We need a permanent-magnet AC servo motor for a machine-tool builder's feed and robot axes, about 10,000 a year. They review us every year on returns and delivery, so assembly can't rest on hand fitting. Their service people must be able to change the position encoder with the motor still bolted on and its bearings untouched. Ratings are 8 N m lasting at standstill, 25 N m peak and 4500 rpm, with at least 4 N m lasting at that speed. Cogging should stay under 0.2 N m peak to peak. The belt pulls 1300 N sideways at the middle of the shaft end, and the bearings should last 20,000 h at a mean 1450 rpm. Position has to survive a power cut over 4096 turns.

The machine side is fixed: IEC 60072 FF165, so a 130 j6 pilot and four M10 screws on a 165 mm circle, put in from the motor side on 18 mm washers. The shaft end is 32 k6 by 58, with a 10 mm keyway and an M12 centre thread. Their drive gives 7.4 A lasting and 25 A peak, up to 425 V from a 600 V link, through a six-contact M23 plug. It reads position and winding temperature over a 100 Mbit link on a sealed RJ45 plug that also brings 24 V. Both outlets must swing at least 180 degrees by hand and stay put. Without plugs, stay within 210 mm behind the mounting face, 135 mm above the shaft axis and 90 mm to either side, and under 12 kg. It's splashed with coolant, so IP64, in 40 °C air on a steel plate.

We're a normal motor works: machining, grinding, winding, impregnation and assembly here. Regular suppliers do forgings, extrusions, castings of all kinds, pressings, weldments, sintered parts, plastics, rubber, circuit boards and catalogue items.

## Design

**What the brief turns into**

- Torque per ampere: 8 / 7.4 = 1.08 N m/A at least.
- Bearing loads: the belt pulls 51.5 mm ahead of the front bearing's middle, and the bearings stand 71 mm apart. The front one carries 1300 × 122.5 / 71 = 2240 N, the rear one 940 N.
- Length is the tight dimension. The stator, rear bearing, encoder and signal outlet all share 210 mm.

**Design decisions**

1. **The stator iron is the outer wall.** The M10 screws need a clear way past the body. A round body between 18 mm washers could be only 147 mm across, with no place for tie screws outside the magnetic path. I take a 155 mm square with hollowed corners. The hollows clear centred washers by 0.1 mm, and the lobes between them hold the screws. A 4 mm housing round the stack would thin the iron behind the slots from 11.6 to 7.6 mm and put one more joint in the heat's way.

2. **Twelve wound teeth and eight poles keep the coil ends short.** A distributed winding must span a pole, about 42 mm of arc, and I estimate its ends at 25 mm or more each. Mine stand 10.5 mm out. The difference would push the 187 mm motor past 210 mm.
   - 84 sheets of M400-50A, 0.5 mm thick, make 42 mm of iron. The teeth are 13.5 mm wide.
   - Each coil has 40 turns of 1.1 mm copper; four in series give 160 turns a phase. With an estimated pole flux of 0.98 mWb, the voltage between lines at 1000 rpm is √3 × 4.44 × 66.7 × 160 × 0.866 × 0.96 × 0.00098 = 67 V.
   - That gives √3 × 67 / 104.7 = 1.11 N m/A, so 8.2 N m at 7.4 A. The peak needs 22.5 of the 25 A, which leaves a tenth for saturation.
   - At 4500 rpm the motor induces 302 V, under the drive's 425 V.

3. **Three turned rotor packs deal with cogging.** Twelve teeth and eight poles cog every 15 degrees. The packs are set 5 degrees apart by three notches in one common sheet, so one die and one key serve all three. Skewed magnets would need a special shape.

4. **A closed sleeve holds the magnets.** The 24 magnets weigh 0.2 kg at a radius of 41 mm. At 4500 rpm they put 0.2 × 0.041 × 471² / 2π = 290 N of tension round the sleeve. A 0.3 mm sleeve of hoop-wound glass in phenolic resin, stretched by 0.08 mm, holds about 530 N. The air gap is 0.5 mm. A steel sleeve would carry eddy currents.

5. **The rear bearing locates the shaft.** A 6205 sits between shoulders and circlips, and a 6207 slides in front under a 200 N wave spring. Thermal growth then goes forward, away from the encoder. If the belt pulls straight down, the rotor's weight adds about 17 N, and the 6207 carries 2.26 kN. One rated at 27 kN would then last only about 19,600 h at 1450 rpm, so I ask for a make rated at 27.5 kN or more. It lasts (27.5 / 2.26)³ = 1800 million turns, or 20,700 h. The C45 shaft sees 67 N m at the 35 mm front seat, about 16 MPa.

6. **The front bearing's seals close the shaft.** A lip seal on 35 mm would rub at 8 m/s and heat a motor that has no fan. The front bearing has light contact seals. The rear one lies inside the motor, so its seals don't touch.

7. **The shields centre in the stack itself.** Each has four spigot segments, turned in one holding with its bearing bore. They enter windows punched in the same stroke as the stator bore, so nobody adjusts the air gap. Four M6 tie screws clamp shield, stack and shield. Two slotted spring pins press on every sheet's bare edge and earth the core.

8. **The encoder comes off from behind.** It is a bought optical multiturn unit, drawn into a taper by one M5 screw and held from turning by a sprung plate on two posts. Its housing and lid are separate castings, so it can be reached without opening the motor. Every cover screw lies outside its seal or in a blind hole.

9. **Two swivelling outlets stand side by side on top.** Fixed sockets would fail the 180 degrees. The bought M23 elbow sits on the rear shield. The interface module sits on the encoder housing and turns on a hollow neck that passes the harness. Its board puts position and winding temperature on the 100 Mbit link. A tolerance ring slips at 2 N m. Slack in the leads takes the twist.

**How the pieces are made at 10,000 a year**

- Shields, encoder housing and lid: A380 die castings with 1 to 2 degrees of draft on most walls and 0.6 mm of stock on the joint faces.
- Module foot, base and hood: zinc die castings, which also carry the cable's screen to the frame.
- Stator and rotor sheets: progressive dies, bonded as they stack. Coated strip insulates them.
- End insulators and connection ring: moulded PPS-GF40.
- Slot liners and wedges: die cut. The model still has plain PET; class F heat needs a laminate of aramid and PET.
- Torque plate: stamped from hard stainless 301.
- Shaft: turned and milled, with both bearing seats and the encoder taper ground in one holding.
- Flat gaskets: die cut. Socket seal: moulded silicone. Interface board: FR4.
- Bought: bearings, magnets, encoder, power connector, temperature sensor, plugs, O-rings and fasteners.

**Putting it together**

1. Stack the stator, drive in the pins, fit insulators and liners, wind, and push in wedges and sensor. Add the connection ring, weld the links and impregnate.
2. Glue the magnets on the packs, press these on the keyed shaft and stretch on the sleeve.
3. Lock the rear bearing in its shield, then the rotor in the bearing.
4. Fit circlip, spring and bearing to the front shield and set the stator on it.
5. Slide the rotor in with a sleeve on the shaft end and two guide rods. They guide it for 89 mm, and the magnets reach the iron only in the last 42. Tighten the tie screws.
6. Plug in and fit the power connector, then the encoder. Align it to the induced voltage.
7. Fit the housing with its module, plug in the harness and close the lid.

To change an encoder, remove lid, plugs, housing, two plate screws and the M5 screw. The new one must be aligned again.

**Check against the brief**

- 8 N m at standstill: 8.2 N m calculated, on an estimated flux, which heat lowers. A field calculation with hot magnets must confirm this and the peak, or the stack grows; heating to be tested.
- 25 N m peak: to be tested for saturation.
- 4500 rpm: met on no-load voltage, 302 of 425 V, and sleeve tension, 290 of 530 N. The drop under load and the sleeve's creep are to be worked out.
- 4 N m lasting at 4500 rpm: about 5 expected; to be tested.
- Cogging under 0.2 N m: about 0.1 estimated; to be tested.
- 1300 N for 20,000 h: met for fatigue at 1450 rpm whichever way the belt pulls, with 20,700 h calculated for the worst, straight down. At a mean 3000 rpm the load must fall to 1000 N, at 4500 rpm to 890 N. The grease's life at running heat is still needed from the maker.
- 4096 turns kept: met by the encoder.
- Flange, shaft end and plugs: met as drawn. Only 0.1 mm is left beside centred washers, but their 0.25 mm of play on the screws lets one that touches the body move outward.
- Position and temperature on the 100 Mbit link: to be tested. The board is drawn without its circuit, which must first be designed to the drive's protocol.
- Size: met. 187 mm behind the face and 81 mm to the side at the module's worst swing; 119 mm above the axis.
- Mass under 12 kg: met, 10.3 kg.
- Swing: met while the other outlet stands as drawn, 284 degrees for power and 218 for signal. An outlet turned across the other's path shortens its travel; find on the model whether 180 degrees always remain.
- Staying put: the module is held by its 2 N m, against 0.45 from weight and cable; the power elbow is to be tested.
- IP64: to be tested. Without a lip seal, the shaft must not stand in oil; the buyer must say if any will.
- 40 °C air: to be tested. I expect about 110 °C at the encoder and 100 °C at the board, whose parts are chosen for 105 °C, so only about 5 °C is left there. Unless a heat calculation shows more, it needs parts for 125 °C.
- Encoder change in place: met for access. The slim 1:10 taper grips by itself, so forcing the encoder off it is to be tested. Its shaft still lacks the forcing thread for this.
- No hand fitting: met for the air gap and the bearings; the encoder's angle is set on each motor. To end that, the offset would have to be measured and stored, in the encoder or on the board.
- 10,000 a year: suits these processes; not costed.

design.py (build123d, millimetres) builds the pieces and their assembly, and ends with product, the parts list, where each made piece names the folder of its shop programs. Its other words: bodies: what moves as one, the first standing still; joins: how the copies of a body hold; joints: a tree, each at 0 in the pose drawn; holds_by: the pair that keeps a setting, or hand, or load; flexible: thin and springy; cables: drawn only; order: each copy with the way it comes from, and how far; show: about six seconds of the product at work; stands: false if it is held, hung or bolted down; mounted: what a wall, door or bench holds; part_of: the larger machine; in_place: wound, tied or threaded where it sits; carries: the load of its use; yearly: how many are made in a year; spec: the ratings, loads, sizes and flows of such a product; turn: leaves its place by turning; drives: what moves each axis; tools: tool points with their payload. Part 1 of 3:

FILE: design.py
"""Permanent-magnet AC servo motor, shaft height 80: 8 N m, 4500 rpm, multiturn encoder with interface module."""

import functools
import math

from build123d import *


# Pieces on the axis are drawn as seen from the rear: z runs rearward, y is up. Stations (_AT) count from the mounting face.

# Frame
HALF = 77.5  # half the square, and the height of the axis
LOBE_HALF = 38
FLANK_ANGLE = 27  # the hollows take an M10 cap screw on its washer of 18 (ISO 7092)
LOBE_R = 8
HOLLOW_R = 15
CORNER = (HALF - LOBE_R, 33.2)  # a screw in the corner of a lobe
STOCK = 0.6  # on cast faces that are machined
SEAM = 0.6  # chamfer that is left at a seam
DRAFT_OUT, DRAFT_IN, DRAFT_LOW = 1, 2, 4
CAST_R, ROOM_R = 1.5, 3
LEAD = 0.5  # lead-in of bores and spigots
FRONT_WALL, SHIELD_WALL = 3.5, 4  # at the open end
COVER_WALL = 4
STATOR_AT, REAR_AT, HOUSING_AT, LID_AT, END_AT = 34, 76, 106.5, 138.5, 177
GASKET_T, GASKET_GAP = 0.5, 0.4  # under the connectors, free and squeezed
LID_GASKET_T, LID_GAP = 1, 0.8
REGISTER_D, REGISTER_H, REGISTER_W = 140, 3.5, 7  # four segments of a spigot centre each shield in windows of the stack
REGISTER_PLAY, WINDOW_PLAY, RELIEF = 0.04, 0.6, 0.3  # on the turned diameter; beside the cast faces; under the joint face
LUG_AT, TIE_BOSS_D, TIE_CORE_D, CORNER_BOSS_D, CORNER_CORE_D, WALL_BOSS_D = 67.5, 21, 10, 13, 8.5, 7.4
LUG_ANGLE = -math.degrees(math.atan2(CORNER[1], CORNER[0]))
PAD_TOP, PAD_W, PAD_DRILLED = 78, 31, 10  # connector pads
POWER_THREAD, MODULE_THREAD, PAD_RIB_D = 5.5, 6.5, 6  # a rib under each of the pads' threads keeps it blind

# Flange: IEC 60072 FF165
FLANGE_T, FLANGE_PARTING, PARTING_STEP, FLANGE_ACROSS, FLANGE_R = 12, 6, 0.3, 186, 6
BOLT_CIRCLE, BOLT_HOLE = 165, 11
BOLT_SEAT_D, EAR_WALL = 21, 3  # the flange is solid round each bolt
PILOT_D, PILOT_H = 130, 3.5
DISH_D, DISH_AT, DISH_R, DISH_T = 120, 5.5, 3, 6.5
HUB_D, HUB_AT, HUB_END = 81, 2, 31.5
FLANGE_CORED, TIE_THREAD_AT = 3.5, 22

# Bearings (bore, outside, width) and their circlips (groove, groove width, thickness, ring width)
FRONT_BEARING, FRONT_BEARING_AT = (35, 72, 17), 14  # 6207
FRONT_RACE = (45, 58, 11)  # shoulders of its rings, and its balls
REAR_BEARING, REAR_BEARING_AT, REAR_RACE = (25, 52, 15), 86, (34, 44, 8)  # 6205
FRONT_BORE, REAR_BORE = 72.02, 52.01  # H6
SEAT_OVER = 0.01  # k5 and k6
FRONT_CLIP, FRONT_CLIP_AT = (75, 2.65, 2.5, 5), 9  # DIN 472
REAR_CLIP = (55, 2.15, 2, 4.5)  # DIN 472
SHAFT_CLIP = (23.9, 1.3, 1.2, 3)  # DIN 471
NECK_CLIP = (15.2, 1.1, 1, 1.8)  # without lugs, so that it passes the housing's hole
WAVE_D, WAVE_BORE, WAVE_T, WAVES, WAVE_PRESS = 71, 62, 0.65, 4, 0.15

# Rear shield
REAR_L = HOUSING_AT - REAR_AT
WEB_T = 5.4
REAR_HUB_D, REAR_HUB_Z, SHOULDER_D = 62, 5, 45
TIE_POCKET_R, TIE_HEAD_AT = 7, 96
TIE_WASHER, EARTH_WASHER, HOOD_WASHER = (6.1, 9.9, 1.6), (4.3, 8, 0.5), (2.7, 5, 0.5)  # bore, outside, thickness
SPIGOT_D, SPIGOT_H, SPIGOT_WALL, SPIGOT_PLAY = 122.5, 5, 4, 0.1
O_CORD, O_GROOVE_W, O_GROOVE_DEPTH = 1.5, 2, 1.2
SPIGOT_RING_Z = 2.8
POST_X, POST_D, POST_END = 39, 7.5, 115.5  # posts of the torque plate
EARTH, EARTH_D, EARTH_AT = (-19, 36), 8, 96.5
LUG_T, LUG_L, LUG_TURN = 0.8, 14, -65
GROMMET, GROMMET_HOLE = (26, 41.5), 11  # where the sensor's socket passes the web
LEAD_HOLE = 19  # passes the power plug

# Encoder housing and lid
HOUSING_L = LID_AT - LID_GAP - HOUSING_AT
HOUSING_POCKET_R, HOUSING_HEAD_AT = 5, 130.5
POCKET_WALL = 3.5
LID_L, LID_EAR, LID_HALF, LID_ROOF = END_AT - LID_AT, 13.5, 51.5, 4
LID_R, EAR_R = 6, 1.2
LID_SCREW = (56, 43)  # beside the hollows and the lid's upright middle, so that the gasket is squeezed all round
DOWEL_X, DOWEL_D, DOWEL_L, DOWEL_DEPTH = 72.5, 4, 12, 7
DOWEL_TIGHT, DOWEL_FREE = 3.98, 4.2
STACK_DOWEL_L, STACK_DOWEL_WALL, STACK_DOWEL_PRESS = 55, 0.8, 0.06  # slotted spring pins, ISO 8752

# Stator
SHEET_T, SHEETS = 0.5, 84  # the die adds or drops sheets until the pressed stack gauges 42 +-0.25
CORE_AT, CORE_L = STATOR_AT, SHEETS * SHEET_T
BORE_D, TEETH, TOOTH_W = 87, 12, 13.5
SLOT_MOUTH, SHOE_AT, SLOT_FLOOR, SLOT_R = 3.5, 46, 61.8, 0.75
HALF_PITCH = 180 / TEETH
LINER_T, LINER_L, LINER_GAP = 0.25, CORE_L + 5, 4  # 2.5 of creepage beyond each end of the core; the gap between its lips
WEDGE_L, WEDGE_W, WEDGE_T = LINER_L + 6, 9.6, 1  # it laps each lip by 2.8
CAP_T, CAP_H, CAP_BORE, CAP_D, CAP_WALL, CAP_EDGE = 4.5, 11, 88, 131.6, 1.6, 2  # end insulator
COPPER_D, WIRE_D, WIRE_PITCH, WIRE_BEND, COIL_TAIL = 1.1, 1.18, 1.2, 2.5, 35.5  # the wire bare and over its enamel
LAYERS, COIL_OUTER = (11, 10, 8, 8, 3), 60.8  # turns in each layer, stepped back to leave a lane of 3.4 for a needle of 2.8; radius of the first turn
COIL_SIDE = TOOTH_W / 2 + LINER_T + WIRE_D / 2
COIL_END = CORE_L / 2 + CAP_T + WIRE_D / 2
SENSOR_D, SENSOR_L, SENSOR_OUT = 3.6, 16, 7  # over both sleeves; how far it stands out of the core, between the coil ends

# Connection ring
RING_AT, RING_BORE, RING_D, RING_T, RING_H = REAR_AT + CAP_H, 88.8, 130, 2, 4.5
CHANNEL_W, CHANNEL_WALL, CHANNEL_FROM, CHANNEL_ARC = 2, 1.2, 70, 330  # one channel a phase; the sector that they leave takes the sensor's socket
TAIL_HOLE, SENSOR_HOLE, LINK_D, TONGUE_W = 2.2, 4.4, 1.8, 4.6
PHASE_SOCKET, PHASE_SOCKET_Y, PHASE_PLUG, PHASE_PLUG_IN, PHASE_PITCH = (18, 8, 9), 59, (15, 6, 12), 6, 5
PHASE_PEG_D, PHASE_PEG_SPACING = 3, 10
SENSOR_SOCKET_D, SENSOR_SOCKET_L, SENSOR_PLUG_W, SOCKET_PLAY = 8, 22, 5, 0.1

# Rotor
END_D, END_L, END_CHAMFER = 32, 58, 2  # DIN 748 shaft end
KEY_W, KEY_L, KEY_DEPTH, KEY_AT, KEY_ANGLE = 10, 45, 5, -29.5, 198  # DIN 6885 A keyway
CENTRE_THREAD, CENTRE_DEPTH, CENTRE_DRILLED = 12, 28, 37  # DIN 332 D centre hole
CENTRE_MOUTH, CENTRE_BORE, CENTRE_BORE_DEPTH = 18, 13, 9.5
NOSE_D = 34.8  # the front bearing slips over it
COLLAR_D, CORE_SEAT_D, CORE_TIGHT, WAIST_D, TAIL_D, SHAFT_END = 44, 40, 0.03, 31, 24.8, 108
TAPER_D, TAPER, TAPER_L, DRAW_DEPTH = 9.25, 0.1, 11, 22  # encoder seat
ROTOR_D, POLES, MAGNET_T, MAGNET_ARC, NIB_H = 79.4, 8, 3, 36.5, 0.8
PACKS = 3  # each is turned a third of the cogging period from the last
PACK_SHEETS, PACK_L, SKEW = SHEETS // PACKS, CORE_L / PACKS, 360 / math.lcm(TEETH, POLES) / PACKS
NOTCHES = (225 + SKEW, 0, 135 - SKEW)  # in the bore of each sheet; each pack takes the key in another
CORE_KEY_W, CORE_KEY_L, CORE_KEY_DEPTH, NOTCH_DEPTH, KEY_TIGHT, KEY_FREE = 6, 40, 3.5, 2.8, 0.02, 0.04  # DIN 6885 A
LIGHTENING_D, LIGHTENING_CIRCLE = 9, 60
BAND_T, BAND_TIGHT = 0.3, 0.08

# Encoder
ENCODER_D, ENCODER_L, ENCODER_PAD, ENCODER_HOLES = 56, 42, 1, 42
ENCODER_SHAFT_D, ENCODER_HEAD_AT, ENCODER_PLUG_Z = 12, 138, 33
PLATE_T, PLATE_H, PLATE_BORE, PLATE_SLOT, PLATE_PAD, PLATE_R = 0.4, 66, 20, 8, 8, 0.6
BLADE_W, BLADE_SPAN, BLADE_ROOM = 1.5, 53, 11  # the plate's spring blades, and the windows that they cross
ENCODER_AT = POST_END + PLATE_T
PLUG, PLUG_IN = (9, 3.6, 7), 4

# Power connector: size 1, M23 x 1
POWER_X, POWER_AT, POWER_TURN = 15, 91, -12
FOOT_W, FOOT_HOLES, FOOT_SEAT, FOOT_H = 28, 22.6, 5, 11
ELBOW_D, ELBOW_TOP, SPINE_W, JOURNAL_D, ELBOW_BORE = 24, 40.5, 9, 20, 16
BARREL_Z, BARREL_D, BARREL_L, THREAD_D, THREAD_END, MOUTH = 27, 26, 22, 23, 33, 39
FIN_AT, FIN_T, FLAT_W, FLAT_L, RIVET_RIB, RIVET_Z = 11, 1.5, 22, 4.5, (9.8, 6), 16
INSERT_D, INSERT_FROM, INSERT_TO, CONTACT_CIRCLE = 19, 14, 28, 10
FOOT_Z = HALF + PAD_TOP + GASKET_GAP
LEAD_BOWS = {0: [(-4, -2, 29), (-3, -7, 25), (-3, -6, 13)], 1: [(-2, -1, 33), (-1, -7, 29), (0, -6, 13)],
             2: [(2, -1, 33), (2, -8, 26), (6, -2, 11)], 4: [(1, 2, 24), (1, -4, 20), (3, -1, 5)]}  # the way of each contact's lead in the elbow

# Interface module: z is up from its underside, y rearward from its swivel
MODULE_X, MODULE_AT = -16, 122.5
MODULE_W, MODULE_L, MODULE_H, MODULE_R, MODULE_WALL, MODULE_BEVEL = 28, 74, 35, 4, 2, 2.5
MODULE_MID = (MODULE_L - MODULE_W) / 2
MODULE_REAR = MODULE_L - MODULE_W / 2
BASE_T, LIP_H, LIP_W, LIP_PLAY = 4, 2.8, 1.6, 0.25
FOAM_T, FOAM_GAP = 2, 1.35  # the hood stops on the board, and its gasket takes up the board's tolerance
RIM_Z = BASE_T + FOAM_GAP
NECK_D, NECK_BORE, NECK_L, NECK_PLAY, NECK_RING_Z = 16, 10.5, 17, 0.06, -4
FRICTION_Z, FRICTION_W, FRICTION_ROOT, FRICTION_GROOVE = -9.5, 5, 14.5, 5.2  # seat of the tolerance ring
SWIVEL_W, SWIVEL_T, SWIVEL_HOLES, SLEEVE_D, SLEEVE_L, SLEEVE_HOLE = 31, 4, 24, 20.2, 10, 20.5
NECK_LEAD, SWIVEL_SEAT, SWIVEL_RECESS_R = 0.7, 2, 3.2  # swung 45 degrees, the module frees three screws of its foot, and swung 135 the last
LINING_BORE, LINING_L, LINING_SLIT = 7.5, 20, 0.4  # the sleeve in its neck
MODULE_Z = FOOT_Z + SWIVEL_T
BOARD_W, BOARD_L, BOARD_T, BOARD_Z, BOARD_R, BOARD_HOLE = 22, 68, 1.6, 12, 1.5, 2.7
BOARD_SCREWS = [(x, y) for y in (-8, 34.5) for x in (-7.8, 7.8)]
BOARD_POST_D, HOOD_HEAD_D, HOOD_HEAD_Z = 6, 5.5, 3.2
COLLAR_L, COLLAR_WALL, JACK_ROOM, JACK_R = 4, 2.3, 1, 0.8
CATCH_AT, CATCH_W, CATCH_DEPTH, CATCH_LEAD = 2, 1.5, 0.9, 0.8  # grooves for the latches of the sealed plug
JACK, JACK_FRONT = (16, 16, 13.5), MODULE_REAR + COLLAR_L - 0.5  # RJ45, IEC 60603-7
PEG_HOLE, PEG_SPACING, PEG_BACK = 2.4, 11.4, 9.5
JACK_Z = BOARD_Z + BOARD_T + JACK[2] / 2
WINDOW, WINDOW_R = (JACK[0] + 2 * JACK_ROOM, JACK[2] + 2 * JACK_ROOM), JACK_R + JACK_ROOM
COLLAR = (WINDOW[0] + 2 * COLLAR_WALL, WINDOW[1] + 2 * COLLAR_WALL)
JACK_SEAL_L, JACK_SEAL_PRESS = 4, 0.25
HEADER = (11, 5.4, 5)

# Screws: pitch, clearance hole
PITCH = {2.5: 0.45, 3: 0.5, 4: 0.7, 5: 0.8, 6: 1, 12: 1.75}
CLEAR = {2.5: 2.9, 3: 3.4, 4: 4.5, 5: 5.5, 6: 6.6}
TIE_DEPTH, HOUSING_DEPTH, LID_DEPTH, SMALL_DEPTH = 13, 6, 7, 6.5  # depths of full thread


def polar(radius, angle):
    return radius * math.cos(math.radians(angle)), radius * math.sin(math.radians(angle))


def turned_by(point, angle):
    c, s = polar(1, angle)
    return point[0] * c - point[1] * s, point[0] * s + point[1] * c


def square_of(spacing):
    return [(a * spacing / 2, b * spacing / 2) for b in (-1, 1) for a in (-1, 1)]


QUARTERS = (0, 90, 180, 270)
BOLTS = [polar(BOLT_CIRCLE / 2, 45 + a) for a in QUARTERS]
TIE_SCREWS = [turned_by((CORNER[0], -CORNER[1]), a) for a in QUARTERS]
HOUSING_SCREWS = [turned_by(CORNER, a) for a in QUARTERS]
LID_SCREWS = [(a * LID_SCREW[0], b * LID_SCREW[1]) for a in (-1, 1) for b in (-1, 1)]
DOWELS, STACK_DOWELS = [(DOWEL_X, 0), (-DOWEL_X, 0)], [(DOWEL_X, 16), (-DOWEL_X, 16)]
POWER_RIBS = [(side * FOOT_HOLES / 2 - POWER_X, PAD_TOP - POWER_THREAD) for side in (-1, 1)]
MODULE_RIBS = [(side * SWIVEL_HOLES / 2 - MODULE_X, PAD_TOP - MODULE_THREAD) for side in (-1, 1)]
POSTS = [(POST_X, 0), (-POST_X, 0)]
ENCODER_SCREWS = [(0, ENCODER_HOLES / 2), (0, -ENCODER_HOLES / 2)]
TOOTH_ANGLES = [60 + 2 * HALF_PITCH * k for k in range(TEETH)]  # phases U, V, W, U, ... in turn
POWER_PAD = Plane((-POWER_X, PAD_TOP, POWER_AT - REAR_AT), x_dir=(1, 0, 0), z_dir=(0, 1, 0))
MODULE_PAD = Plane((-MODULE_X, PAD_TOP, MODULE_AT - HOUSING_AT), x_dir=(1, 0, 0), z_dir=(0, 1, 0))


# Features that several pieces share

def rear_face(z):
    return Plane.XY.offset(z)


def front_face(z):
    return Plane((0, 0, z), x_dir=(1, 0, 0), z_dir=(0, 0, -1))


def turned(points, rounds=()):
    """A solid of revolution from (radius, z) corners; rounds: (corner, radius)."""
    with BuildPart() as part:
        with BuildSketch(Plane.XZ) as profile:
            Polygon(*points, align=None)
            for corner, radius in rounds:
                fillet(profile.vertices().sort_by_distance((*corner, 0))[0], radius)
        revolve(axis=Axis.Z)
    return part.part


def ring(bore, outside, z0, z1):
    return turned([(bore / 2, z0), (outside / 2, z0), (outside / 2, z1), (bore / 2, z1)])


def drafted(sketch, z0, z1, angle, radius=0, bevel=0):
    """A prism that narrows from z0 to z1, with its far edge rounded or bevelled."""
    with BuildPart() as part:
        with BuildSketch(Plane.XY.offset(z0)):
            add(sketch)
        extrude(amount=abs(z1 - z0), taper=angle)
        if radius:
            fillet(part.faces().sort_by(Axis.Z)[-1].edges(), radius)
        if bevel:
            chamfer(part.faces().sort_by(Axis.Z)[-1].edges(), bevel)
        if z1 < z0:
            mirror(about=Plane.XY.offset(z0), mode=Mode.REPLACE)
    return part.part


def lean(height, angle):
    return abs(height) * math.tan(math.radians(angle))


def boss(d, top, floor, angle=DRAFT_IN):
    """A drafted boss, d across at its top, with a fillet where it meets the floor."""
    root, below = d / 2 + lean(top - floor, angle), floor + math.copysign(1, floor - top)
    skirt = root + CAST_R + 0.1
    return turned([(0, top), (d / 2, top), (root, floor), (skirt, floor), (skirt, below), (0, below)], [((root, floor), CAST_R)])


def tap_drill(d):
    return round(d - PITCH[d], 2 if d < 3 else 1)


def drilled_depth(d, depth):
    return depth + 3 * PITCH[d]


def blind(d, depth, drill, drilled):
    """A hole of d, and under it the rest of the drilled hole with its 140 degree point."""
    step = [(d / 2, -depth), (drill / 2, -depth)] if drill < d else []
    return turned([(0, 1), (d / 2, 1), *step, (drill / 2, -drilled), (0, -drilled - lean(drill / 2, 20))])


def tapped(d, depth):
    return blind(d, depth, tap_drill(d), drilled_depth(d, depth))


def dowel_drill(d):
    """A tight dowel's hole is reamed after it; that of a free one or a spring pin is only drilled."""
    return DOWEL_D - 0.2 if d < DOWEL_D else d


def dowel_hole(d):
    with BuildPart() as part:
        add(blind(d, DOWEL_DEPTH, dowel_drill(d), DOWEL_DEPTH + 1))
        add(countersink(d + 0.6))
    return part.part


def countersink(d):
    return turned([(0, 0.2), (d / 2 + 0.2, 0.2), (0, -d / 2)])


def at_each(feature, face, points):
    """The feature at each point of a face. Points on a front face are also given as seen from the rear."""
    side = -1 if face.z_dir.Z < 0 else 1
    return [face.location * Pos(x, side * y) * feature for x, y in points]


@functools.cache
def lobes(inset=0):
    """The body's section: a square whose corners are hollowed for the mounting bolts."""
    slope = math.tan(math.radians(FLANK_ANGLE))
    hollow = (LOBE_HALF + HALF * slope) / (1 + slope)
    with BuildSketch() as outline:
        Polygon(*[turned_by(p, a) for a in QUARTERS for p in ((HALF, -LOBE_HALF), (HALF, LOBE_HALF), (hollow, hollow))], align=None)
        fillet(outline.vertices().sort_by_distance((0, 0, 0))[4:], LOBE_R)
        fillet(outline.vertices().sort_by_distance((0, 0, 0))[:4], HOLLOW_R)
        if inset:
            offset(amount=-inset)
    return outline.sketch


def corner_pocket(radius, side, angle):
    """The room round a screw head in the corner of a lobe, open to both of its sides."""
    with BuildSketch() as pocket:
        reach = 20 - radius
        with Locations(Rot(0, 0, angle) * Pos(CORNER[0] + reach, side * (CORNER[1] + reach))):
            RectangleRounded(40, 40, radius)
    return pocket.sketch


def room(wall, bosses=(), ribs=False, pockets=False, half_width=HALF):
    """The inside of a casting at its open end. bosses: (points, diameter)."""
    with BuildSketch() as inside:
        add(lobes(wall))
        Rectangle(2 * half_width, 2 * HALF, mode=Mode.INTERSECT)
        for points, d in bosses:
            with Locations(*points):
                Circle(d / 2, mode=Mode.SUBTRACT)
        if ribs:
            with PolarLocations(LUG_AT + 4.6, 4, LUG_ANGLE):
                RectangleRounded(10, REGISTER_W + 0.4, 1, mode=Mode.SUBTRACT)
        if pockets:
            add([corner_pocket(HOUSING_POCKET_R + POCKET_WALL, 1, a) for a in QUARTERS], mode=Mode.SUBTRACT)
        offset(amount=-ROOM_R)
        offset(amount=ROOM_R)
    return inside.sketch


def core_pin(d, z0, z1):
    """A blind cored hole, d across at its mouth."""
    tip = (d / 2 - lean(z1 - z0, 3), z1)
    return turned([(0, z0), (d / 2, z0), tip, (0, z1)], [(tip, 0.8)])


def register_relief(face, way):
    """Between the lugs, where the lathe can't reach, the casting lies under its joint face."""
    r = REGISTER_D / 2 + RELIEF
    return turned([(0, face + way * STOCK), (r + RELIEF, face + way * STOCK), (r, face - way * RELIEF), (0, face - way * RELIEF)])


def register_lugs(face, way):
    """The spigot's segments stand on the bosses of the tie screws."""
    depth = REGISTER_D / 2 + STOCK - LUG_AT
    with BuildPart() as lug:
        for z, inset in ((face - way * RELIEF, 0), (face + way * (REGISTER_H + STOCK), lean(REGISTER_H + STOCK + RELIEF, DRAFT_LOW))):
            with BuildSketch(rear_face(z)), Locations((LUG_AT + depth / 2, 0)):
                RectangleRounded(depth - 2 * inset, REGISTER_W - 2 * inset, 0.5)
        loft()
    return [Rot(0, 0, LUG_ANGLE + a) * lug.part for a in QUARTERS]


def register_cut(face, way):
    """What the lathe takes off a shield's joint face and its lugs."""
    r, top = (REGISTER_D - REGISTER_PLAY) / 2, face + way * REGISTER_H
    return turned([(100, face), (r, face), (r, top - way * LEAD), (r - LEAD, top), (LUG_AT - 2, top), (LUG_AT - 2, top + way * 2), (100, top + way * 2)])


def connector_pad(x, z0, z1):
    with BuildSketch() as pad:
        with Locations((x, PAD_TOP + 0.8 - 1.5)):
            Rectangle(PAD_W, 3)
    return drafted(pad.sketch, z0, z1, DRAFT_OUT)


def pad_cut(pad):
    return pad.location * Box(2 * PAD_W, 2 * PAD_W, 2, align=(Align.CENTER, Align.CENTER, Align.MIN), mode=Mode.PRIVATE)


# Castings

@functools.cache
def front_shield_casting():
    web = DISH_AT + DISH_T
    pilot, top = PILOT_D / 2 + STOCK, -PILOT_H - STOCK
    dish, hub = DISH_D / 2 - lean(DISH_AT - top, 6), HUB_D / 2 + lean(DISH_AT - HUB_AT, 6)
    core = FRONT_BORE / 2 - 0.3
    with BuildSketch() as flange:
        Rectangle(2 * HALF, 2 * HALF)
        Rectangle(FLANGE_ACROSS, FLANGE_ACROSS, rotation=45, mode=Mode.INTERSECT)
        fillet(flange.vertices(), FLANGE_R)
    with BuildSketch() as face:  # the die's parting leaves a fine step round the flange
        add(flange.sketch)
        offset(amount=-PARTING_STEP)
    with BuildSketch() as ears:  # their narrow ends are cored from behind
        add(flange.sketch)
        offset(amount=-EAR_WALL)
        add(lobes(-0.2), mode=Mode.SUBTRACT)
        with Locations(*BOLTS):
            Circle(BOLT_SEAT_D / 2, mode=Mode.SUBTRACT)
        offset(amount=-CAST_R)
        offset(amount=CAST_R)
    with BuildPart() as part:
        add(drafted(flange.sketch, FLANGE_PARTING, FLANGE_T, DRAFT_OUT))
        add([drafted(pocket, FLANGE_T, FLANGE_CORED, DRAFT_LOW, 0.8) for pocket in ears.faces()], mode=Mode.SUBTRACT)
        add(drafted(lobes(), FLANGE_PARTING, STATOR_AT + STOCK, DRAFT_OUT, bevel=STOCK + SEAM))
        add(drafted(face.sketch, FLANGE_PARTING, -STOCK, DRAFT_IN, bevel=STOCK + SEAM))
        add(drafted(room(FRONT_WALL, [(TIE_SCREWS, CORNER_BOSS_D), (STACK_DOWELS, WALL_BOSS_D)], ribs=True), STATOR_AT + STOCK, FLANGE_CORED, DRAFT_IN, CAST_R), mode=Mode.SUBTRACT)
        add(turned([(0, FLANGE_CORED - 1), (PILOT_D / 2 - 1, FLANGE_CORED - 1), (DISH_D / 2, web), (0, web)], [((DISH_D / 2, web), 2 * DISH_R)]))
        add(register_relief(STATOR_AT, 1), mode=Mode.SUBTRACT)
        add(register_lugs(STATOR_AT, 1))
        add(boss(HUB_D, HUB_END, web))
        add(turned([(0, top), (pilot - 0.2, top), (pilot, -STOCK), (pilot + 1, -STOCK), (pilot + 1, 0), (0, 0)], [((pilot, -STOCK), 0.8)]))
        add(turned([(0, top), (DISH_D / 2, top), (dish, DISH_AT), (hub, DISH_AT), (HUB_D / 2, HUB_AT - STOCK), (0, HUB_AT - STOCK)],
                   [((dish, DISH_AT), DISH_R), ((hub, DISH_AT), CAST_R), ((HUB_D / 2, HUB_AT - STOCK), CAST_R)]), mode=Mode.SUBTRACT)
        add(turned([(0, 0), (core, 0), (core - 0.7, HUB_END / 2), (core, HUB_END), (0, HUB_END)]), mode=Mode.SUBTRACT)
        add(at_each(turned([(0, -STOCK), (4.8, -STOCK), (5.35, FLANGE_T), (0, FLANGE_T)]), rear_face(0), BOLTS), mode=Mode.SUBTRACT)
        add(at_each(core_pin(CORNER_CORE_D, STATOR_AT + STOCK, TIE_THREAD_AT), rear_face(0), TIE_SCREWS), mode=Mode.SUBTRACT)
        add(at_each(core_pin(4.6, TIE_THREAD_AT, FLANGE_CORED - 1), rear_face(0), TIE_SCREWS), mode=Mode.SUBTRACT)
    return part.part


def make_front_shield():
    pilot, bore = PILOT_D / 2, FRONT_BORE / 2
    with BuildPart() as part:
        add(front_shield_casting())
        # Mounting face, pilot, hub face and bearing bore
        add(turned([(110, 0), (pilot, 0), (pilot, LEAD - PILOT_H), (pilot - LEAD, -PILOT_H), (50, -PILOT_H), (50, -6), (110, -6)]), mode=Mode.SUBTRACT)
        add(turned([(0, 0), (45, 0), (45, HUB_AT), (bore + LEAD, HUB_AT), (bore, HUB_AT + LEAD), (bore, HUB_END - LEAD), (bore + LEAD, HUB_END), (0, HUB_END)]), mode=Mode.SUBTRACT)
        add(ring(60, FRONT_CLIP[0], FRONT_CLIP_AT, FRONT_CLIP_AT + FRONT_CLIP[1]), mode=Mode.SUBTRACT)
        # Joint to the stack
        add(register_cut(STATOR_AT, 1), mode=Mode.SUBTRACT)
        add(at_each(tapped(6, TIE_DEPTH), rear_face(TIE_THREAD_AT), TIE_SCREWS), mode=Mode.SUBTRACT)
        add(at_each(dowel_hole(DOWEL_D), rear_face(STATOR_AT), STACK_DOWELS), mode=Mode.SUBTRACT)
        # Holes for M10 mounting bolts
        with Locations(front_face(0)), Locations(*BOLTS):
            CounterSinkHole(BOLT_HOLE / 2, BOLT_HOLE / 2 + LEAD, FLANGE_T + 1, 90)
    return part.part


@functools.cache
def rear_shield_casting():
    web, end = REAR_L - WEB_T, REAR_L + STOCK
    seat, head = REAR_BEARING_AT + REAR_BEARING[2] - REAR_AT - STOCK, TIE_HEAD_AT - REAR_AT
    spigot, inner, core = SPIGOT_D / 2 + STOCK, SPIGOT_D / 2 - SPIGOT_WALL, REAR_BORE / 2 - 0.25
    inside = room(SHIELD_WALL, [(TIE_SCREWS, TIE_BOSS_D), (HOUSING_SCREWS, CORNER_BOSS_D), ([*STACK_DOWELS, DOWELS[0]], WALL_BOSS_D), (POWER_RIBS, PAD_RIB_D)])
    with BuildPart() as part:
        add(drafted(lobes(), SEAM, end, DRAFT_OUT, bevel=STOCK + SEAM))
        add(drafted(lobes(), SEAM, -STOCK, 45))
        add(connector_pad(-POWER_X, SEAM, REAR_L - SEAM - 0.1))
        add(drafted(inside, -STOCK, web, DRAFT_IN, CAST_R), mode=Mode.SUBTRACT)
        add([drafted(corner_pocket(TIE_POCKET_R, -1, a), end, head, 3, 0.8) for a in QUARTERS], mode=Mode.SUBTRACT)
        add(register_relief(0, -1), mode=Mode.SUBTRACT)
        add(register_lugs(0, -1))
        add(boss(REAR_HUB_D, REAR_HUB_Z, web))
        add(at_each(boss(EARTH_D, EARTH_AT - REAR_AT, web), rear_face(0), [EARTH]))
        add(at_each(boss(POST_D, POST_END - REAR_AT + STOCK, end), rear_face(0), POSTS))
        add(turned([(inner - 2, REAR_L), (spigot + 1, REAR_L), (spigot + 1, end), (spigot + 0.1, end), (spigot - 0.2, end + SPIGOT_H), (inner, end + SPIGOT_H), (inner - 0.4, end), (inner - 2, end)],
                   [((spigot + 0.1, end), 0.8), ((inner - 0.4, end), CAST_R)]))
        add(turned([(0, REAR_HUB_Z), (core, REAR_HUB_Z), (core - 0.7, seat), (SHOULDER_D / 2 - 0.3, seat), (SHOULDER_D / 2 - 0.8, end), (0, end)]), mode=Mode.SUBTRACT)
        add(at_each(core_pin(TIE_CORE_D, -STOCK, head - 6), rear_face(0), TIE_SCREWS), mode=Mode.SUBTRACT)
        add(at_each(core_pin(CORNER_CORE_D, -STOCK, REAR_L - HOUSING_DEPTH), rear_face(0), HOUSING_SCREWS), mode=Mode.SUBTRACT)
        add(at_each(core_pin(3.3, STOCK, -DOWEL_DEPTH), rear_face(REAR_L), [*STACK_DOWELS, DOWELS[0]]), mode=Mode.SUBTRACT)
        add(at_each(core_pin(5, STOCK, -1.2), rear_face(REAR_L), POWER_RIBS), mode=Mode.SUBTRACT)
    return part.part


def make_rear_shield():
    bore, bearing = REAR_BORE / 2, REAR_BEARING_AT - REAR_AT
    seat, spigot, top = bearing + REAR_BEARING[2], (SPIGOT_D - SPIGOT_PLAY) / 2, REAR_L + SPIGOT_H
    posts, groove = POST_END - REAR_AT, REAR_L + SPIGOT_RING_Z
    with BuildPart() as part:
        add(rear_shield_casting())
        # Joint to the stack, and the seat of the locating bearing
        add(register_cut(0, -1), mode=Mode.SUBTRACT)
        add(turned([(0, REAR_HUB_Z), (bore + LEAD, REAR_HUB_Z), (bore, REAR_HUB_Z + LEAD), (bore, seat), (SHOULDER_D / 2, seat), (SHOULDER_D / 2, top), (0, top)]), mode=Mode.SUBTRACT)
        add(ring(40, REAR_CLIP[0], bearing - REAR_CLIP[2], bearing - REAR_CLIP[2] + REAR_CLIP[1]), mode=Mode.SUBTRACT)
        # Joint to the encoder housing, with its O-ring groove, and the tops of the posts
        add(turned([(100, REAR_L), (spigot, REAR_L), (spigot, top - LEAD), (spigot - LEAD, top), (50, top), (50, posts), (30, posts), (30, posts + 2), (100, posts + 2)]), mode=Mode.SUBTRACT)
        add(ring(SPIGOT_D - 2 * O_GROOVE_DEPTH, SPIGOT_D + 2, groove - O_GROOVE_W / 2, groove + O_GROOVE_W / 2), mode=Mode.SUBTRACT)
        with Locations(*TIE_SCREWS):
            Hole(CLEAR[6] / 2)
        with Locations(GROMMET):
            Hole(GROMMET_HOLE / 2)
        add(at_each(dowel_hole(DOWEL_D), front_face(0), STACK_DOWELS), mode=Mode.SUBTRACT)
        add(at_each(tapped(4, SMALL_DEPTH), front_face(EARTH_AT - REAR_AT), [EARTH]), mode=Mode.SUBTRACT)
        add(at_each(dowel_hole(DOWEL_TIGHT), rear_face(REAR_L), DOWELS[:1]), mode=Mode.SUBTRACT)
        add(at_each(tapped(4, HOUSING_DEPTH + 2), rear_face(REAR_L), HOUSING_SCREWS), mode=Mode.SUBTRACT)
        add(at_each(tapped(3, SMALL_DEPTH), rear_face(posts), POSTS), mode=Mode.SUBTRACT)
        # Pad of the power connector
        add(pad_cut(POWER_PAD), mode=Mode.SUBTRACT)
        add(at_each(tapped(3, POWER_THREAD), POWER_PAD, square_of(FOOT_HOLES)), mode=Mode.SUBTRACT)
        with Locations(POWER_PAD):
            CounterSinkHole(LEAD_HOLE / 2, LEAD_HOLE / 2 + LEAD, PAD_DRILLED, 90)
    return part.part


def cover_room(wall, half_width=HALF, bosses=()):
    return room(wall, [(LID_SCREWS + DOWELS, WALL_BOSS_D), *bosses], pockets=True, half_width=half_width)


@functools.cache
def encoder_housing_casting():
    end, core = HOUSING_L + STOCK, SPIGOT_D / 2 - 0.3
    with BuildPart() as part:
        add(drafted(lobes(), SEAM, end, DRAFT_OUT, bevel=STOCK + SEAM / 2))
        add(drafted(lobes(), SEAM, -STOCK, 45))
        add(connector_pad(-MODULE_X, SEAM, HOUSING_L - SEAM + 0.1))
        add(drafted(cover_room(COVER_WALL, bosses=[(MODULE_RIBS, PAD_RIB_D)]), end, SPIGOT_H, DRAFT_IN, CAST_R), mode=Mode.SUBTRACT)
        add([drafted(corner_pocket(HOUSING_POCKET_R, 1, a), end, HOUSING_HEAD_AT - HOUSING_AT, 3, 0.8) for a in QUARTERS], mode=Mode.SUBTRACT)
        add(turned([(0, -STOCK), (core, -STOCK), (core - 0.4, SPIGOT_H), (0, SPIGOT_H)]), mode=Mode.SUBTRACT)
        # The screw passages are cored wide from the front, which lightens the corners
        add(at_each(core_pin(9, -STOCK, HOUSING_HEAD_AT - HOUSING_AT - WEB_T), rear_face(0), HOUSING_SCREWS), mode=Mode.SUBTRACT)
        add(at_each(core_pin(3.3, -STOCK, DOWEL_DEPTH), rear_face(0), LID_SCREWS + DOWELS), mode=Mode.SUBTRACT)
        add(at_each(core_pin(3.3, -STOCK, 1), rear_face(0), MODULE_RIBS), mode=Mode.SUBTRACT)
    return part.part


def make_encoder_housing():
    bore = SPIGOT_D / 2
    with BuildPart() as part:
        add(encoder_housing_casting())
        add(turned([(0, -2), (100, -2), (100, 0), (bore + LEAD, 0), (bore, 1), (bore, SPIGOT_H + 1), (0, SPIGOT_H + 1)]), mode=Mode.SUBTRACT)
        split(bisect_by=rear_face(HOUSING_L), keep=Keep.BOTTOM)
        with Locations(*HOUSING_SCREWS):
            Hole(CLEAR[4] / 2)
        add(at_each(dowel_hole(DOWEL_FREE), front_face(0), DOWELS[:1]), mode=Mode.SUBTRACT)
        add(at_each(dowel_hole(DOWEL_TIGHT), rear_face(HOUSING_L), DOWELS), mode=Mode.SUBTRACT)
        add(at_each(tapped(4, LID_DEPTH), rear_face(HOUSING_L), LID_SCREWS), mode=Mode.SUBTRACT)
        # Pad of the interface module
        add(pad_cut(MODULE_PAD), mode=Mode.SUBTRACT)
        add(at_each(tapped(3, MODULE_THREAD), MODULE_PAD, square_of(SWIVEL_HOLES)), mode=Mode.SUBTRACT)
        with Locations(MODULE_PAD):
            CounterSinkHole(SLEEVE_HOLE / 2, SLEEVE_HOLE / 2 + LEAD, PAD_DRILLED, 90)
    return part.part


@functools.cache
def lid_casting():
    with BuildSketch() as middle:
        add(lobes())
        Rectangle(2 * LID_HALF, 2 * HALF + 2, mode=Mode.INTERSECT)
        fillet([v for v in middle.vertices() if abs(v.X) > LID_HALF - 0.01], LOBE_R)
    with BuildPart() as part:
        add(drafted(lobes(), -STOCK, LID_EAR, DRAFT_IN, EAR_R))
        add(drafted(middle.sketch, -STOCK, LID_L, DRAFT_IN, LID_R))
        add(drafted(cover_room(COVER_WALL), -STOCK, LID_EAR - LID_ROOF, DRAFT_IN, CAST_R), mode=Mode.SUBTRACT)
        add(drafted(cover_room(COVER_WALL, LID_HALF - COVER_WALL), -STOCK, LID_L - LID_ROOF, DRAFT_IN, CAST_R), mode=Mode.SUBTRACT)
        # The corners that cover the housing screws are cored out
        for points, depth in ((HOUSING_SCREWS[::2], LID_EAR - LID_ROOF), (HOUSING_SCREWS[1::2], LID_L - LID_ROOF)):
            add(at_each(core_pin(10, -STOCK, depth), rear_face(0), points), mode=Mode.SUBTRACT)
    return part.part


def make_lid():
    with BuildPart() as part:
        add(lid_casting())
        split(bisect_by=rear_face(0), keep=Keep.TOP)
        with Locations(*LID_SCREWS):
            Hole(CLEAR[4] / 2)
        add(at_each(dowel_hole(DOWEL_FREE), front_face(0), DOWELS), mode=Mode.SUBTRACT)
    return part.part


def make_lid_gasket():
    with BuildPart() as part:
        with BuildSketch():
            add(lobes(0.3))
            add(cover_room(COVER_WALL), mode=Mode.SUBTRACT)
            add([corner_pocket(HOUSING_POCKET_R, 1, a) for a in QUARTERS], mode=Mode.SUBTRACT)
            with Locations(*LID_SCREWS, *DOWELS):
                Circle(CLEAR[4] / 2, mode=Mode.SUBTRACT)
        extrude(amount=LID_GASKET_T)
    return part.part


def foot_gasket(width, spacing, opening):
    """The corner notches pass the screws, outside the sealing ring."""
    with BuildPart() as part:
        with BuildSketch():
            Rectangle(width, width)
            Circle(opening / 2, mode=Mode.SUBTRACT)
            with PolarLocations(spacing / math.sqrt(2) + 5, 4, 45):
                SlotCenterToCenter(10, CLEAR[3], mode=Mode.SUBTRACT)
        extrude(amount=GASKET_T)
    return part.part


def make_power_gasket():
    return foot_gasket(FOOT_W, FOOT_HOLES, LEAD_HOLE + 2 * LEAD)


def make_module_gasket():
    return foot_gasket(SWIVEL_W, SWIVEL_HOLES, SLEEVE_HOLE)


# Stator

def beside_tooth(along, across):
    """A point given along and across a tooth, as it lies in the slot on the x axis."""
    return turned_by((along, across), -HALF_PITCH)


def slot_side(inset=0):
    """Corners of one flank of the slot on the x axis: under the shoe, and on the flat floor."""
    c, s = polar(1, HALF_PITCH)
    across = TOOTH_W / 2 + inset
    return [beside_tooth((x - across * s) / c, across) for x in (SHOE_AT + inset, SLOT_FLOOR - inset)]


def both_sides(side):
    return [*side, *[(x, -y) for x, y in reversed(side)]]


def slots():
    """Twelve half-closed slots between parallel teeth; a tooth stands on the x axis."""
    with BuildSketch() as slot:
        Polygon(*both_sides([(BORE_D / 2 - 2, -SLOT_MOUTH / 2), (SHOE_AT, -SLOT_MOUTH / 2), *slot_side()]), align=None)
        fillet(slot.vertices().filter_by(lambda v: v.X > SHOE_AT + 1), SLOT_R)
        fillet(slot.vertices().filter_by(lambda v: abs(v.X - SHOE_AT) < 0.1), 0.3)
    with BuildSketch() as pattern:
        with PolarLocations(0, TEETH, HALF_PITCH):
            add(slot.sketch)
    return pattern.sketch


def register_windows():
    with BuildSketch() as windows:
        with PolarLocations(LUG_AT - WINDOW_PLAY, 4, LUG_ANGLE):
            Rectangle(REGISTER_W, REGISTER_W + 2 * WINDOW_PLAY, align=(Align.MIN, Align.CENTER))
        Circle(REGISTER_D / 2, mode=Mode.INTERSECT)
        fillet(windows.vertices(), 0.5)
    return windows.sketch


def make_stator_lamination():
    """The windows of the register are punched in one stroke with the bore."""
    with BuildPart() as part:
        with BuildSketch():
            add(lobes())
            Circle(BORE_D / 2, mode=Mode.SUBTRACT)
            add(slots(), mode=Mode.SUBTRACT)
            add(register_windows(), mode=Mode.SUBTRACT)
            with Locations(*TIE_SCREWS):
                Circle(CLEAR[6] / 2, mode=Mode.SUBTRACT)
            with Locations(*STACK_DOWELS):
                Circle(DOWEL_D / 2, mode=Mode.SUBTRACT)
        extrude(amount=SHEET_T)
    return part.part


def make_end_insulator():
    inner, outer, slope = CAP_BORE / 2, CAP_D / 2, lean(CAP_H, DRAFT_OUT)
    with BuildPart() as edges:
        with BuildSketch(Plane.YZ.offset(SHOE_AT + LINER_T)):
            with Locations((0, CAP_T - CAP_EDGE / 2)):
                Rectangle(TOOTH_W + 1, CAP_EDGE)
            RectangleRounded(TOOTH_W + 0.02, 2 * CAP_T + 0.02, CAP_EDGE, mode=Mode.SUBTRACT)
        extrude(amount=SLOT_FLOOR - SHOE_AT - 2 * LINER_T)
    with BuildPart() as part:
        add(turned([(inner, 0), (outer, 0), (outer - slope, CAP_H), (outer - CAP_WALL + slope, CAP_H), (outer - CAP_WALL, CAP_T),
                    (inner + CAP_WALL, CAP_T), (inner + CAP_WALL - slope, CAP_H), (inner + slope, CAP_H)]))
        extrude(slots(), amount=CAP_H, mode=Mode.SUBTRACT)
        # Each tooth is cored out from below
        with BuildSketch(), PolarLocations((inner + outer) / 2, TEETH):
            RectangleRounded(outer - inner - 2 * CAP_EDGE, TOOTH_W - 2 * CAP_EDGE, 1)
        extrude(amount=CAP_T - CAP_EDGE, taper=DRAFT_LOW, mode=Mode.SUBTRACT)
        # Rounded tooth edges for the wire, and drafted gaps for the winding needle
        with PolarLocations(0, TEETH):
            add(edges.part, mode=Mode.SUBTRACT)
        with BuildSketch(*[Plane.YZ.rotated((0, 0, HALF_PITCH * (2 * k + 1))).offset(inner - 1) for k in range(TEETH)]):
            Polygon((-SLOT_MOUTH / 2 - 0.3, 0), (SLOT_MOUTH / 2 + 0.3, 0), (SLOT_MOUTH / 2 + 0.8, CAP_H), (-SLOT_MOUTH / 2 - 0.8, CAP_H), align=None)
        extrude(amount=4, mode=Mode.SUBTRACT)
    return part.part


def liner_line(inset):
    """A slot liner from the tip of one lip to the tip of the other."""
    return both_sides([(SHOE_AT + inset, -LINER_GAP / 2), *slot_side(inset)])


def make_slot_liner():
    """Its lips fold in under the shoes, where the wedge laps them: 4.5 of creepage from the nearest turn to the iron."""
    outer, inner = liner_line(0), liner_line(LINER_T)
    with BuildPart() as part:
        with BuildSketch() as section:
            Polygon(*outer, *reversed(inner), align=None)
            for corners, radius in ((inner, SLOT_R - LINER_T), (outer, SLOT_R)):
                fillet([section.vertices().sort_by_distance((*p, 0))[0] for p in corners[1:-1]], radius)
        extrude(amount=LINER_L / 2, both=True)
    return part.part


def make_slot_wedge():
    with BuildPart() as part:
        with BuildSketch():
            RectangleRounded(WEDGE_L, WEDGE_W, 1.5)
        extrude(amount=WEDGE_T)
    return part.part


def winding():
    """The wire's way round a tooth as straights (start, end). It moves on to the next turn in the two front bends, and to the next layer at the rear."""
    z, start, runs = COIL_OUTER, -COIL_TAIL, []
    for layer, turns in enumerate(LAYERS):
        end, side, radius = (size + layer * WIRE_PITCH for size in (COIL_END, COIL_SIDE, WIRE_BEND))
        x, y, step = end - radius, side - radius, WIRE_PITCH if layer % 2 else -WIRE_PITCH
        for turn in range(turns):
            climb = WIRE_PITCH if turn == turns - 1 else 0
            runs += [((start, -side, z), (x, -side, z)), ((end, -y, z + step / 2), (end, y, z + step / 2))]
            z, start = z + step, -x
            runs += [((x, side, z), (-x, side, z)), ((-end, y, z), (-end, -y - climb, z))]
    return [*runs[:-2], ((x, side, z), (-COIL_TAIL, side, z))]


COIL_START, COIL_FINISH = winding()[0][0], winding()[-1][1]


def bends():
    """Radius and pitch of the quarter bend after each straight."""
    return [(abs(b[0] - a[0]), round(4 * (b[2] - a[2]), 2)) for (_, a), (b, _) in zip(winding(), winding()[1:])]


def make_coil():
    """Forty turns round a tooth that stands along z; both tails point to -x, the rear."""
    runs = [Edge.make_line(*ends) for ends in winding()]
    rims = [[Wire.make_circle(WIRE_D / 2, Plane(run @ u, x_dir=(0, 0, 1), z_dir=run % u)) for u in (0, 1)] for run in runs]
    skin = [Face(rims[0][0]), Face(rims[-1][1]), *[Face.extrude(rim[0].edge(), run @ 1 - run @ 0) for run, rim in zip(runs, rims)]]
    for run, rim, (radius, pitch) in zip(runs, rims, bends()):
        outward = (run % 1).cross(Vector(0, 0, 1))
        centre = Plane(run @ 1 - outward * radius, x_dir=outward, z_dir=(0, 0, -1 if pitch < 0 else 1))
        arc = Helix(abs(pitch), abs(pitch) / 4, radius, lefthand=pitch < 0) if pitch else CenterArc((0, 0), radius, 0, 90)
        skin += Solid.sweep(Face(rim[1]), centre * arc, is_frenet=True).faces().filter_by(GeomType.PLANE, reverse=True)
    with BuildPart() as part:
        add(Solid(Shell(skin)), clean=False)
    return part.part


def sensor_seat():
    """Midway between the innermost turns of two neighbouring coils' fourth layers, which it touches."""
    along, across = COIL_OUTER - (LAYERS[0] - LAYERS[1] + LAYERS[2]) * WIRE_PITCH, COIL_SIDE + 3 * WIRE_PITCH
    (x0, y0), (x1, y1) = beside_tooth(along + WIRE_PITCH, across), beside_tooth(along, across)
    return turned_by(((x0 + x1) / 2, (y0 - y1) / 2), TOOTH_ANGLES[0] - HALF_PITCH)


def make_temperature_sensor():
    with BuildPart() as part:
        Cylinder(SENSOR_D / 2, SENSOR_L, align=(Align.CENTER, Align.CENTER, Align.MAX))
        fillet(part.faces().sort_by(Axis.Z)[0].edges(), 1.5)
    return part.part


def tail_point(coil_number, end):
    """Where a coil's tail stands, as seen from the rear."""
    return turned_by((end[2], end[1]), TOOTH_ANGLES[coil_number])


def channel_radius(phase):
    return RING_BORE / 2 + 0.2 + CHANNEL_WALL + CHANNEL_W / 2 + phase * (CHANNEL_W + CHANNEL_WALL)


def make_connection_ring():
    """It lies on the rear insulator, holds the coils' tails, keeps the links of the phases apart and carries both sockets."""
    width, _, height = PHASE_SOCKET
    with BuildPart() as part:
        with BuildSketch():
            Circle(RING_D / 2)
            Circle(RING_BORE / 2, mode=Mode.SUBTRACT)
            with Locations((-POWER_X, PHASE_SOCKET_Y + height / 2)):
                RectangleRounded(width, height, 1.5)
            with Locations(*[tail_point(k, end) for k in range(TEETH) for end in (COIL_START, COIL_FINISH)]):
                Circle(TAIL_HOLE / 2, mode=Mode.SUBTRACT)
            with Locations(sensor_seat()):
                Circle(SENSOR_HOLE / 2, mode=Mode.SUBTRACT)
            with Locations((-POWER_X, PHASE_SOCKET_Y + height / 2)), GridLocations(PHASE_PEG_SPACING, 0, 2, 1):
                Circle((PHASE_PEG_D + SOCKET_PLAY) / 2, mode=Mode.SUBTRACT)
        extrude(amount=RING_T)
        # Walls of the channels
        with BuildSketch(Plane.XZ.rotated((0, 0, CHANNEL_FROM))):
            with Locations(*[(channel_radius(k) - CHANNEL_W / 2 - CHANNEL_WALL, RING_T) for k in range(4)]):
                Rectangle(CHANNEL_WALL, RING_H - RING_T, align=Align.MIN)
        revolve(axis=Axis.Z, revolution_arc=CHANNEL_ARC)
        # Cup of the sensor's socket
        cup = (SENSOR_SOCKET_D + SOCKET_PLAY) / 2
        with Locations(GROMMET):
            add(turned([(0, 0), (cup + CHANNEL_WALL, 0), (cup + CHANNEL_WALL - 0.1, RING_H), (cup, RING_H), (cup, RING_T), (0, RING_T)]))
        # Tongues that centre and clock it in the insulator's needle gaps
        with BuildSketch(), PolarLocations(RING_BORE / 2 + CHANNEL_WALL / 2 + 0.2, 3, HALF_PITCH):
            Rectangle(CHANNEL_WALL, TONGUE_W)
        extrude(amount=-RING_T)
    return part.part


# Rotor

def shaft_steps():
    """(diameter, from, to, ground) along the shaft."""
    collar, seat_end = FRONT_BEARING_AT + FRONT_BEARING[2], REAR_BEARING_AT + REAR_BEARING[2] + 1
    return [(END_D + SEAT_OVER, -END_L, 0, True), (NOSE_D, 0, FRONT_BEARING_AT - 1, False), (FRONT_BEARING[0] + SEAT_OVER, FRONT_BEARING_AT - 1, collar, True),
            (COLLAR_D, collar, CORE_AT, False), (CORE_SEAT_D + CORE_TIGHT, CORE_AT, REAR_AT + 2, True), (WAIST_D, REAR_AT + 2, REAR_BEARING_AT, False),
            (REAR_BEARING[0] + SEAT_OVER, REAR_BEARING_AT, seat_end, True), (TAIL_D, seat_end, SHAFT_END, False)]

def shaft_profile(stock=0):
    """The shaft's outline from tip to tail, with a lead-in before each seat and stock on the ground ones."""
    end, nose, front, collar, core, waist, rear, tail_end = ((d / 2, z0, z1) for d, z0, z1, _ in shaft_steps())
    return [(end[0] - END_CHAMFER, end[1]), (end[0] + stock, end[1] + END_CHAMFER + stock), (end[0] + stock, end[2]),
            (nose[0] - LEAD, nose[1]), (nose[0], nose[1] + LEAD), (nose[0], nose[2]),
            (front[0] + stock, front[1] + 1 + 10 * stock), (front[0] + stock, front[2]),
            (collar[0] - 0.3, collar[1]), (collar[0], collar[1] + 0.3), (collar[0], collar[2] - 0.3), (collar[0] - 0.3, collar[2]),
            (core[0] + stock, core[1]), (core[0] + stock, core[2] - 1 - stock), (core[0] - 1, core[2]),
            (waist[0], waist[1]), (waist[0], waist[2] - 0.3), (waist[0] - 0.3, waist[2]),
            (rear[0] + stock, rear[1]), (rear[0] + stock, rear[2] - 1), (tail_end[0], tail_end[1]),
            (tail_end[0], tail_end[2] - 1), (tail_end[0] - 1, tail_end[2])]


KEYWAYS = [(END_D, KEY_AT, KEY_L, KEY_W, KEY_DEPTH), (CORE_SEAT_D, CORE_AT + CORE_L / 2, CORE_KEY_L, CORE_KEY_W - KEY_TIGHT, CORE_KEY_DEPTH)]


def make_shaft():
    groove_end = REAR_BEARING_AT + REAR_BEARING[2] + SHAFT_CLIP[2]
    cone = lean((CENTRE_MOUTH - CENTRE_BORE) / 2, 60)
    with BuildPart() as part:
        add(turned([(0, -END_L), *shaft_profile(), (0, SHAFT_END)]))
        add(ring(SHAFT_CLIP[0], WAIST_D, groove_end - SHAFT_CLIP[1], groove_end), mode=Mode.SUBTRACT)
        with Locations(front_face(-END_L)):
            add(blind(CENTRE_THREAD, CENTRE_DEPTH, tap_drill(CENTRE_THREAD), CENTRE_DRILLED), mode=Mode.SUBTRACT)
            add(turned([(0, 0), (CENTRE_MOUTH / 2, 0), (CENTRE_BORE / 2, -cone), (CENTRE_BORE / 2, -CENTRE_BORE_DEPTH), (0, -CENTRE_BORE_DEPTH - lean(CENTRE_BORE / 2, 20))]), mode=Mode.SUBTRACT)
        with Locations(rear_face(SHAFT_END)):
            small = (TAPER_D - TAPER * TAPER_L) / 2
            add(tapped(5, DRAW_DEPTH), mode=Mode.SUBTRACT)
            add(turned([(0, 0), (TAPER_D / 2 + 0.3, 0), ((TAPER_D - TAPER * LEAD) / 2, -LEAD), (small, -TAPER_L), (0, -TAPER_L)]), mode=Mode.SUBTRACT)
        for d, station, length, width, depth in KEYWAYS:
            with BuildSketch(Plane.YZ.offset(d / 2 - depth)), Locations((0, station)):
                SlotOverall(length, width, rotation=90)
            extrude(amount=depth + 1, mode=Mode.SUBTRACT)
    return part.part


def make_core_key():
    with BuildPart() as part:
        with BuildSketch(Plane.YZ):
            SlotOverall(CORE_KEY_L, CORE_KEY_W, rotation=90)
        extrude(amount=CORE_KEY_W)
        chamfer(part.faces().filter_by(Axis.X).edges(), 0.3)
    return part.part


def make_rotor_lamination():
    nib = 2 * polar(ROTOR_D / 2, (360 / POLES - MAGNET_ARC) / 2)[1] - 0.2
    with BuildPart() as part:
        with BuildSketch():
            Circle(ROTOR_D / 2)
            with PolarLocations(ROTOR_D / 2, POLES, 180 / POLES):
                RectangleRounded(2 * NIB_H, nib, 0.3)
            Circle(CORE_SEAT_D / 2, mode=Mode.SUBTRACT)
            with Locations(*[Rot(0, 0, angle) * Pos(CORE_SEAT_D / 2, 0) for angle in NOTCHES]):
                RectangleRounded(2 * NOTCH_DEPTH, CORE_KEY_W + KEY_FREE, 0.3, mode=Mode.SUBTRACT)
            with PolarLocations(LIGHTENING_CIRCLE / 2, POLES):
                Circle(LIGHTENING_D / 2, mode=Mode.SUBTRACT)
        extrude(amount=SHEET_T)
    return part.part


def make_magnet():
    with BuildPart() as part:
        with BuildSketch(Plane.XZ.rotated((0, 0, -MAGNET_ARC / 2))):
            with Locations((ROTOR_D / 2, 0)):
                Rectangle(MAGNET_T, PACK_L, align=Align.MIN)
        revolve(axis=Axis.Z, revolution_arc=MAGNET_ARC)
    return part.part


def make_rotor_band():
    bore = ROTOR_D + 2 * MAGNET_T - BAND_TIGHT
    with BuildPart() as part:
        add(ring(bore, bore + 2 * BAND_T, 0, CORE_L))
    return part.part


# Bearings and their rings

def bearing_ring(bore, outside, width):
    with BuildPart() as part:
        add(ring(bore, outside, 0, width))
        chamfer(part.edges().filter_by(GeomType.CIRCLE), LEAD)
    return part.part


def ball_track(bearing, race, play=0):
    with BuildPart() as track:
        with Locations((0, 0, bearing[2] / 2)):
            Torus((race[0] + race[1]) / 4, race[2] / 2 + play)
    return track.part


def inner_ring(bearing, race):
    with BuildPart() as part:
        add(bearing_ring(bearing[0], race[0], bearing[2]))
        add(ball_track(bearing, race, 0.03), mode=Mode.SUBTRACT)
    return part.part


def outer_ring(bearing, race):
    """With the room that its balls sweep."""
    with BuildPart() as part:
        add(bearing_ring(race[1], *bearing[1:]))
        add(ball_track(bearing, race))
    return part.part


def bearing_seal(race):
    with BuildPart() as part:
        add(ring(race[0] + 0.2, race[1], LEAD, LEAD + 1.5))
    return part.part


def make_front_inner_ring():
    return inner_ring(FRONT_BEARING, FRONT_RACE)


def make_front_outer_ring():
    return outer_ring(FRONT_BEARING, FRONT_RACE)


def make_front_bearing_seal():
    return bearing_seal(FRONT_RACE)


def make_rear_inner_ring():
    return inner_ring(REAR_BEARING, REAR_RACE)


def make_rear_outer_ring():
    return outer_ring(REAR_BEARING, REAR_RACE)


def make_rear_bearing_seal():
    return bearing_seal(REAR_RACE)


def circlip(sizes, in_bore):
    # Drawn at its mean width all round
    groove, _, thickness, width = sizes
    way = -1 if in_bore else 1
    radii = sorted((groove / 2, groove / 2 + way * width))
    eye = groove / 2 + way * 0.75 * width
    gap = 2.5 * width if in_bore else width / 2
    eyes = [(math.sqrt(eye ** 2 - (gap / 2 + 0.6 * width) ** 2), side * (gap / 2 + 0.6 * width)) for side in (-1, 1)]
    with BuildPart() as part:
        with BuildSketch():
            Circle(radii[1])
            Circle(radii[0], mode=Mode.SUBTRACT)
            with Locations(*eyes):
                Circle(0.7 * width)
                Circle(0.3 * width, mode=Mode.SUBTRACT)
            Rectangle(groove, gap, align=(Align.MIN, Align.CENTER), mode=Mode.SUBTRACT)
        extrude(amount=thickness)
    return part.part


def make_front_circlip():
    return circlip(FRONT_CLIP, True)


def make_rear_circlip():
    return circlip(REAR_CLIP, True)


def make_shaft_circlip():
    return circlip(SHAFT_CLIP, False)


def make_neck_circlip():
    groove, _, thickness, width = NECK_CLIP
    with BuildPart() as part:
        add(ring(groove, groove + 2 * width, 0, thickness))
        Box(groove, width, 4 * thickness, align=(Align.MIN, Align.CENTER, Align.CENTER), mode=Mode.SUBTRACT)
    return part.part


def make_wave_spring():
    """Drawn a little higher than its room between circlip and bearing, on which it presses."""
    rise = (FRONT_BEARING_AT - FRONT_CLIP_AT - FRONT_CLIP[2] - WAVE_T) / 2 + WAVE_PRESS
    with BuildPart() as part:
        with BuildLine() as rims:
            for d in (WAVE_BORE, WAVE_D):
                Spline(*[(*polar(d / 2, a), rise * math.cos(math.radians(WAVES * a)) - WAVE_T / 2) for a in range(0, 360, 9)], periodic=True)
        add(Solid.extrude(Face.make_surface_from_curves(*rims.edges()), (0, 0, WAVE_T)))
    return part.part


# Encoder

def make_encoder_body():
    with BuildPart() as part:
        add(turned([(ENCODER_SHAFT_D / 2 + 0.1, ENCODER_PAD), (ENCODER_D / 2, ENCODER_PAD), (ENCODER_D / 2, ENCODER_L - 2), (ENCODER_D / 2 - 2, ENCODER_L), (ENCODER_SHAFT_D / 2 + 0.1, ENCODER_L)]))
        add(ring(ENCODER_D - 1, ENCODER_D + 1, 14, 15), mode=Mode.SUBTRACT)
        with BuildSketch(), Locations(*ENCODER_SCREWS):
            Circle(4)
        extrude(amount=ENCODER_PAD)
        with Locations(front_face(0)), Locations(*ENCODER_SCREWS):
            Hole(1.5, SMALL_DEPTH + 1)
        extrude(Plane((0, ENCODER_D / 2 - PLUG_IN, ENCODER_PLUG_Z), x_dir=(-1, 0, 0), z_dir=(0, 1, 0)) * plug_outline(), amount=PLUG_IN, mode=Mode.SUBTRACT)
    return part.part


def make_encoder_shaft():
    """Its origin is the gauge plane of the 1:10 taper."""
    bore, head, end, nose = CLEAR[5] / 2, ENCODER_HEAD_AT - SHAFT_END, ENCODER_AT + ENCODER_L - SHAFT_END - 4, TAPER_L - 1
    with BuildPart() as part:
        add(turned([(bore, -nose), ((TAPER_D - TAPER * nose) / 2, -nose), ((TAPER_D + TAPER * 3) / 2, 3), (ENCODER_SHAFT_D / 2, 3), (ENCODER_SHAFT_D / 2, end), (4.6, end), (4.6, head), (bore, head)]))
    return part.part
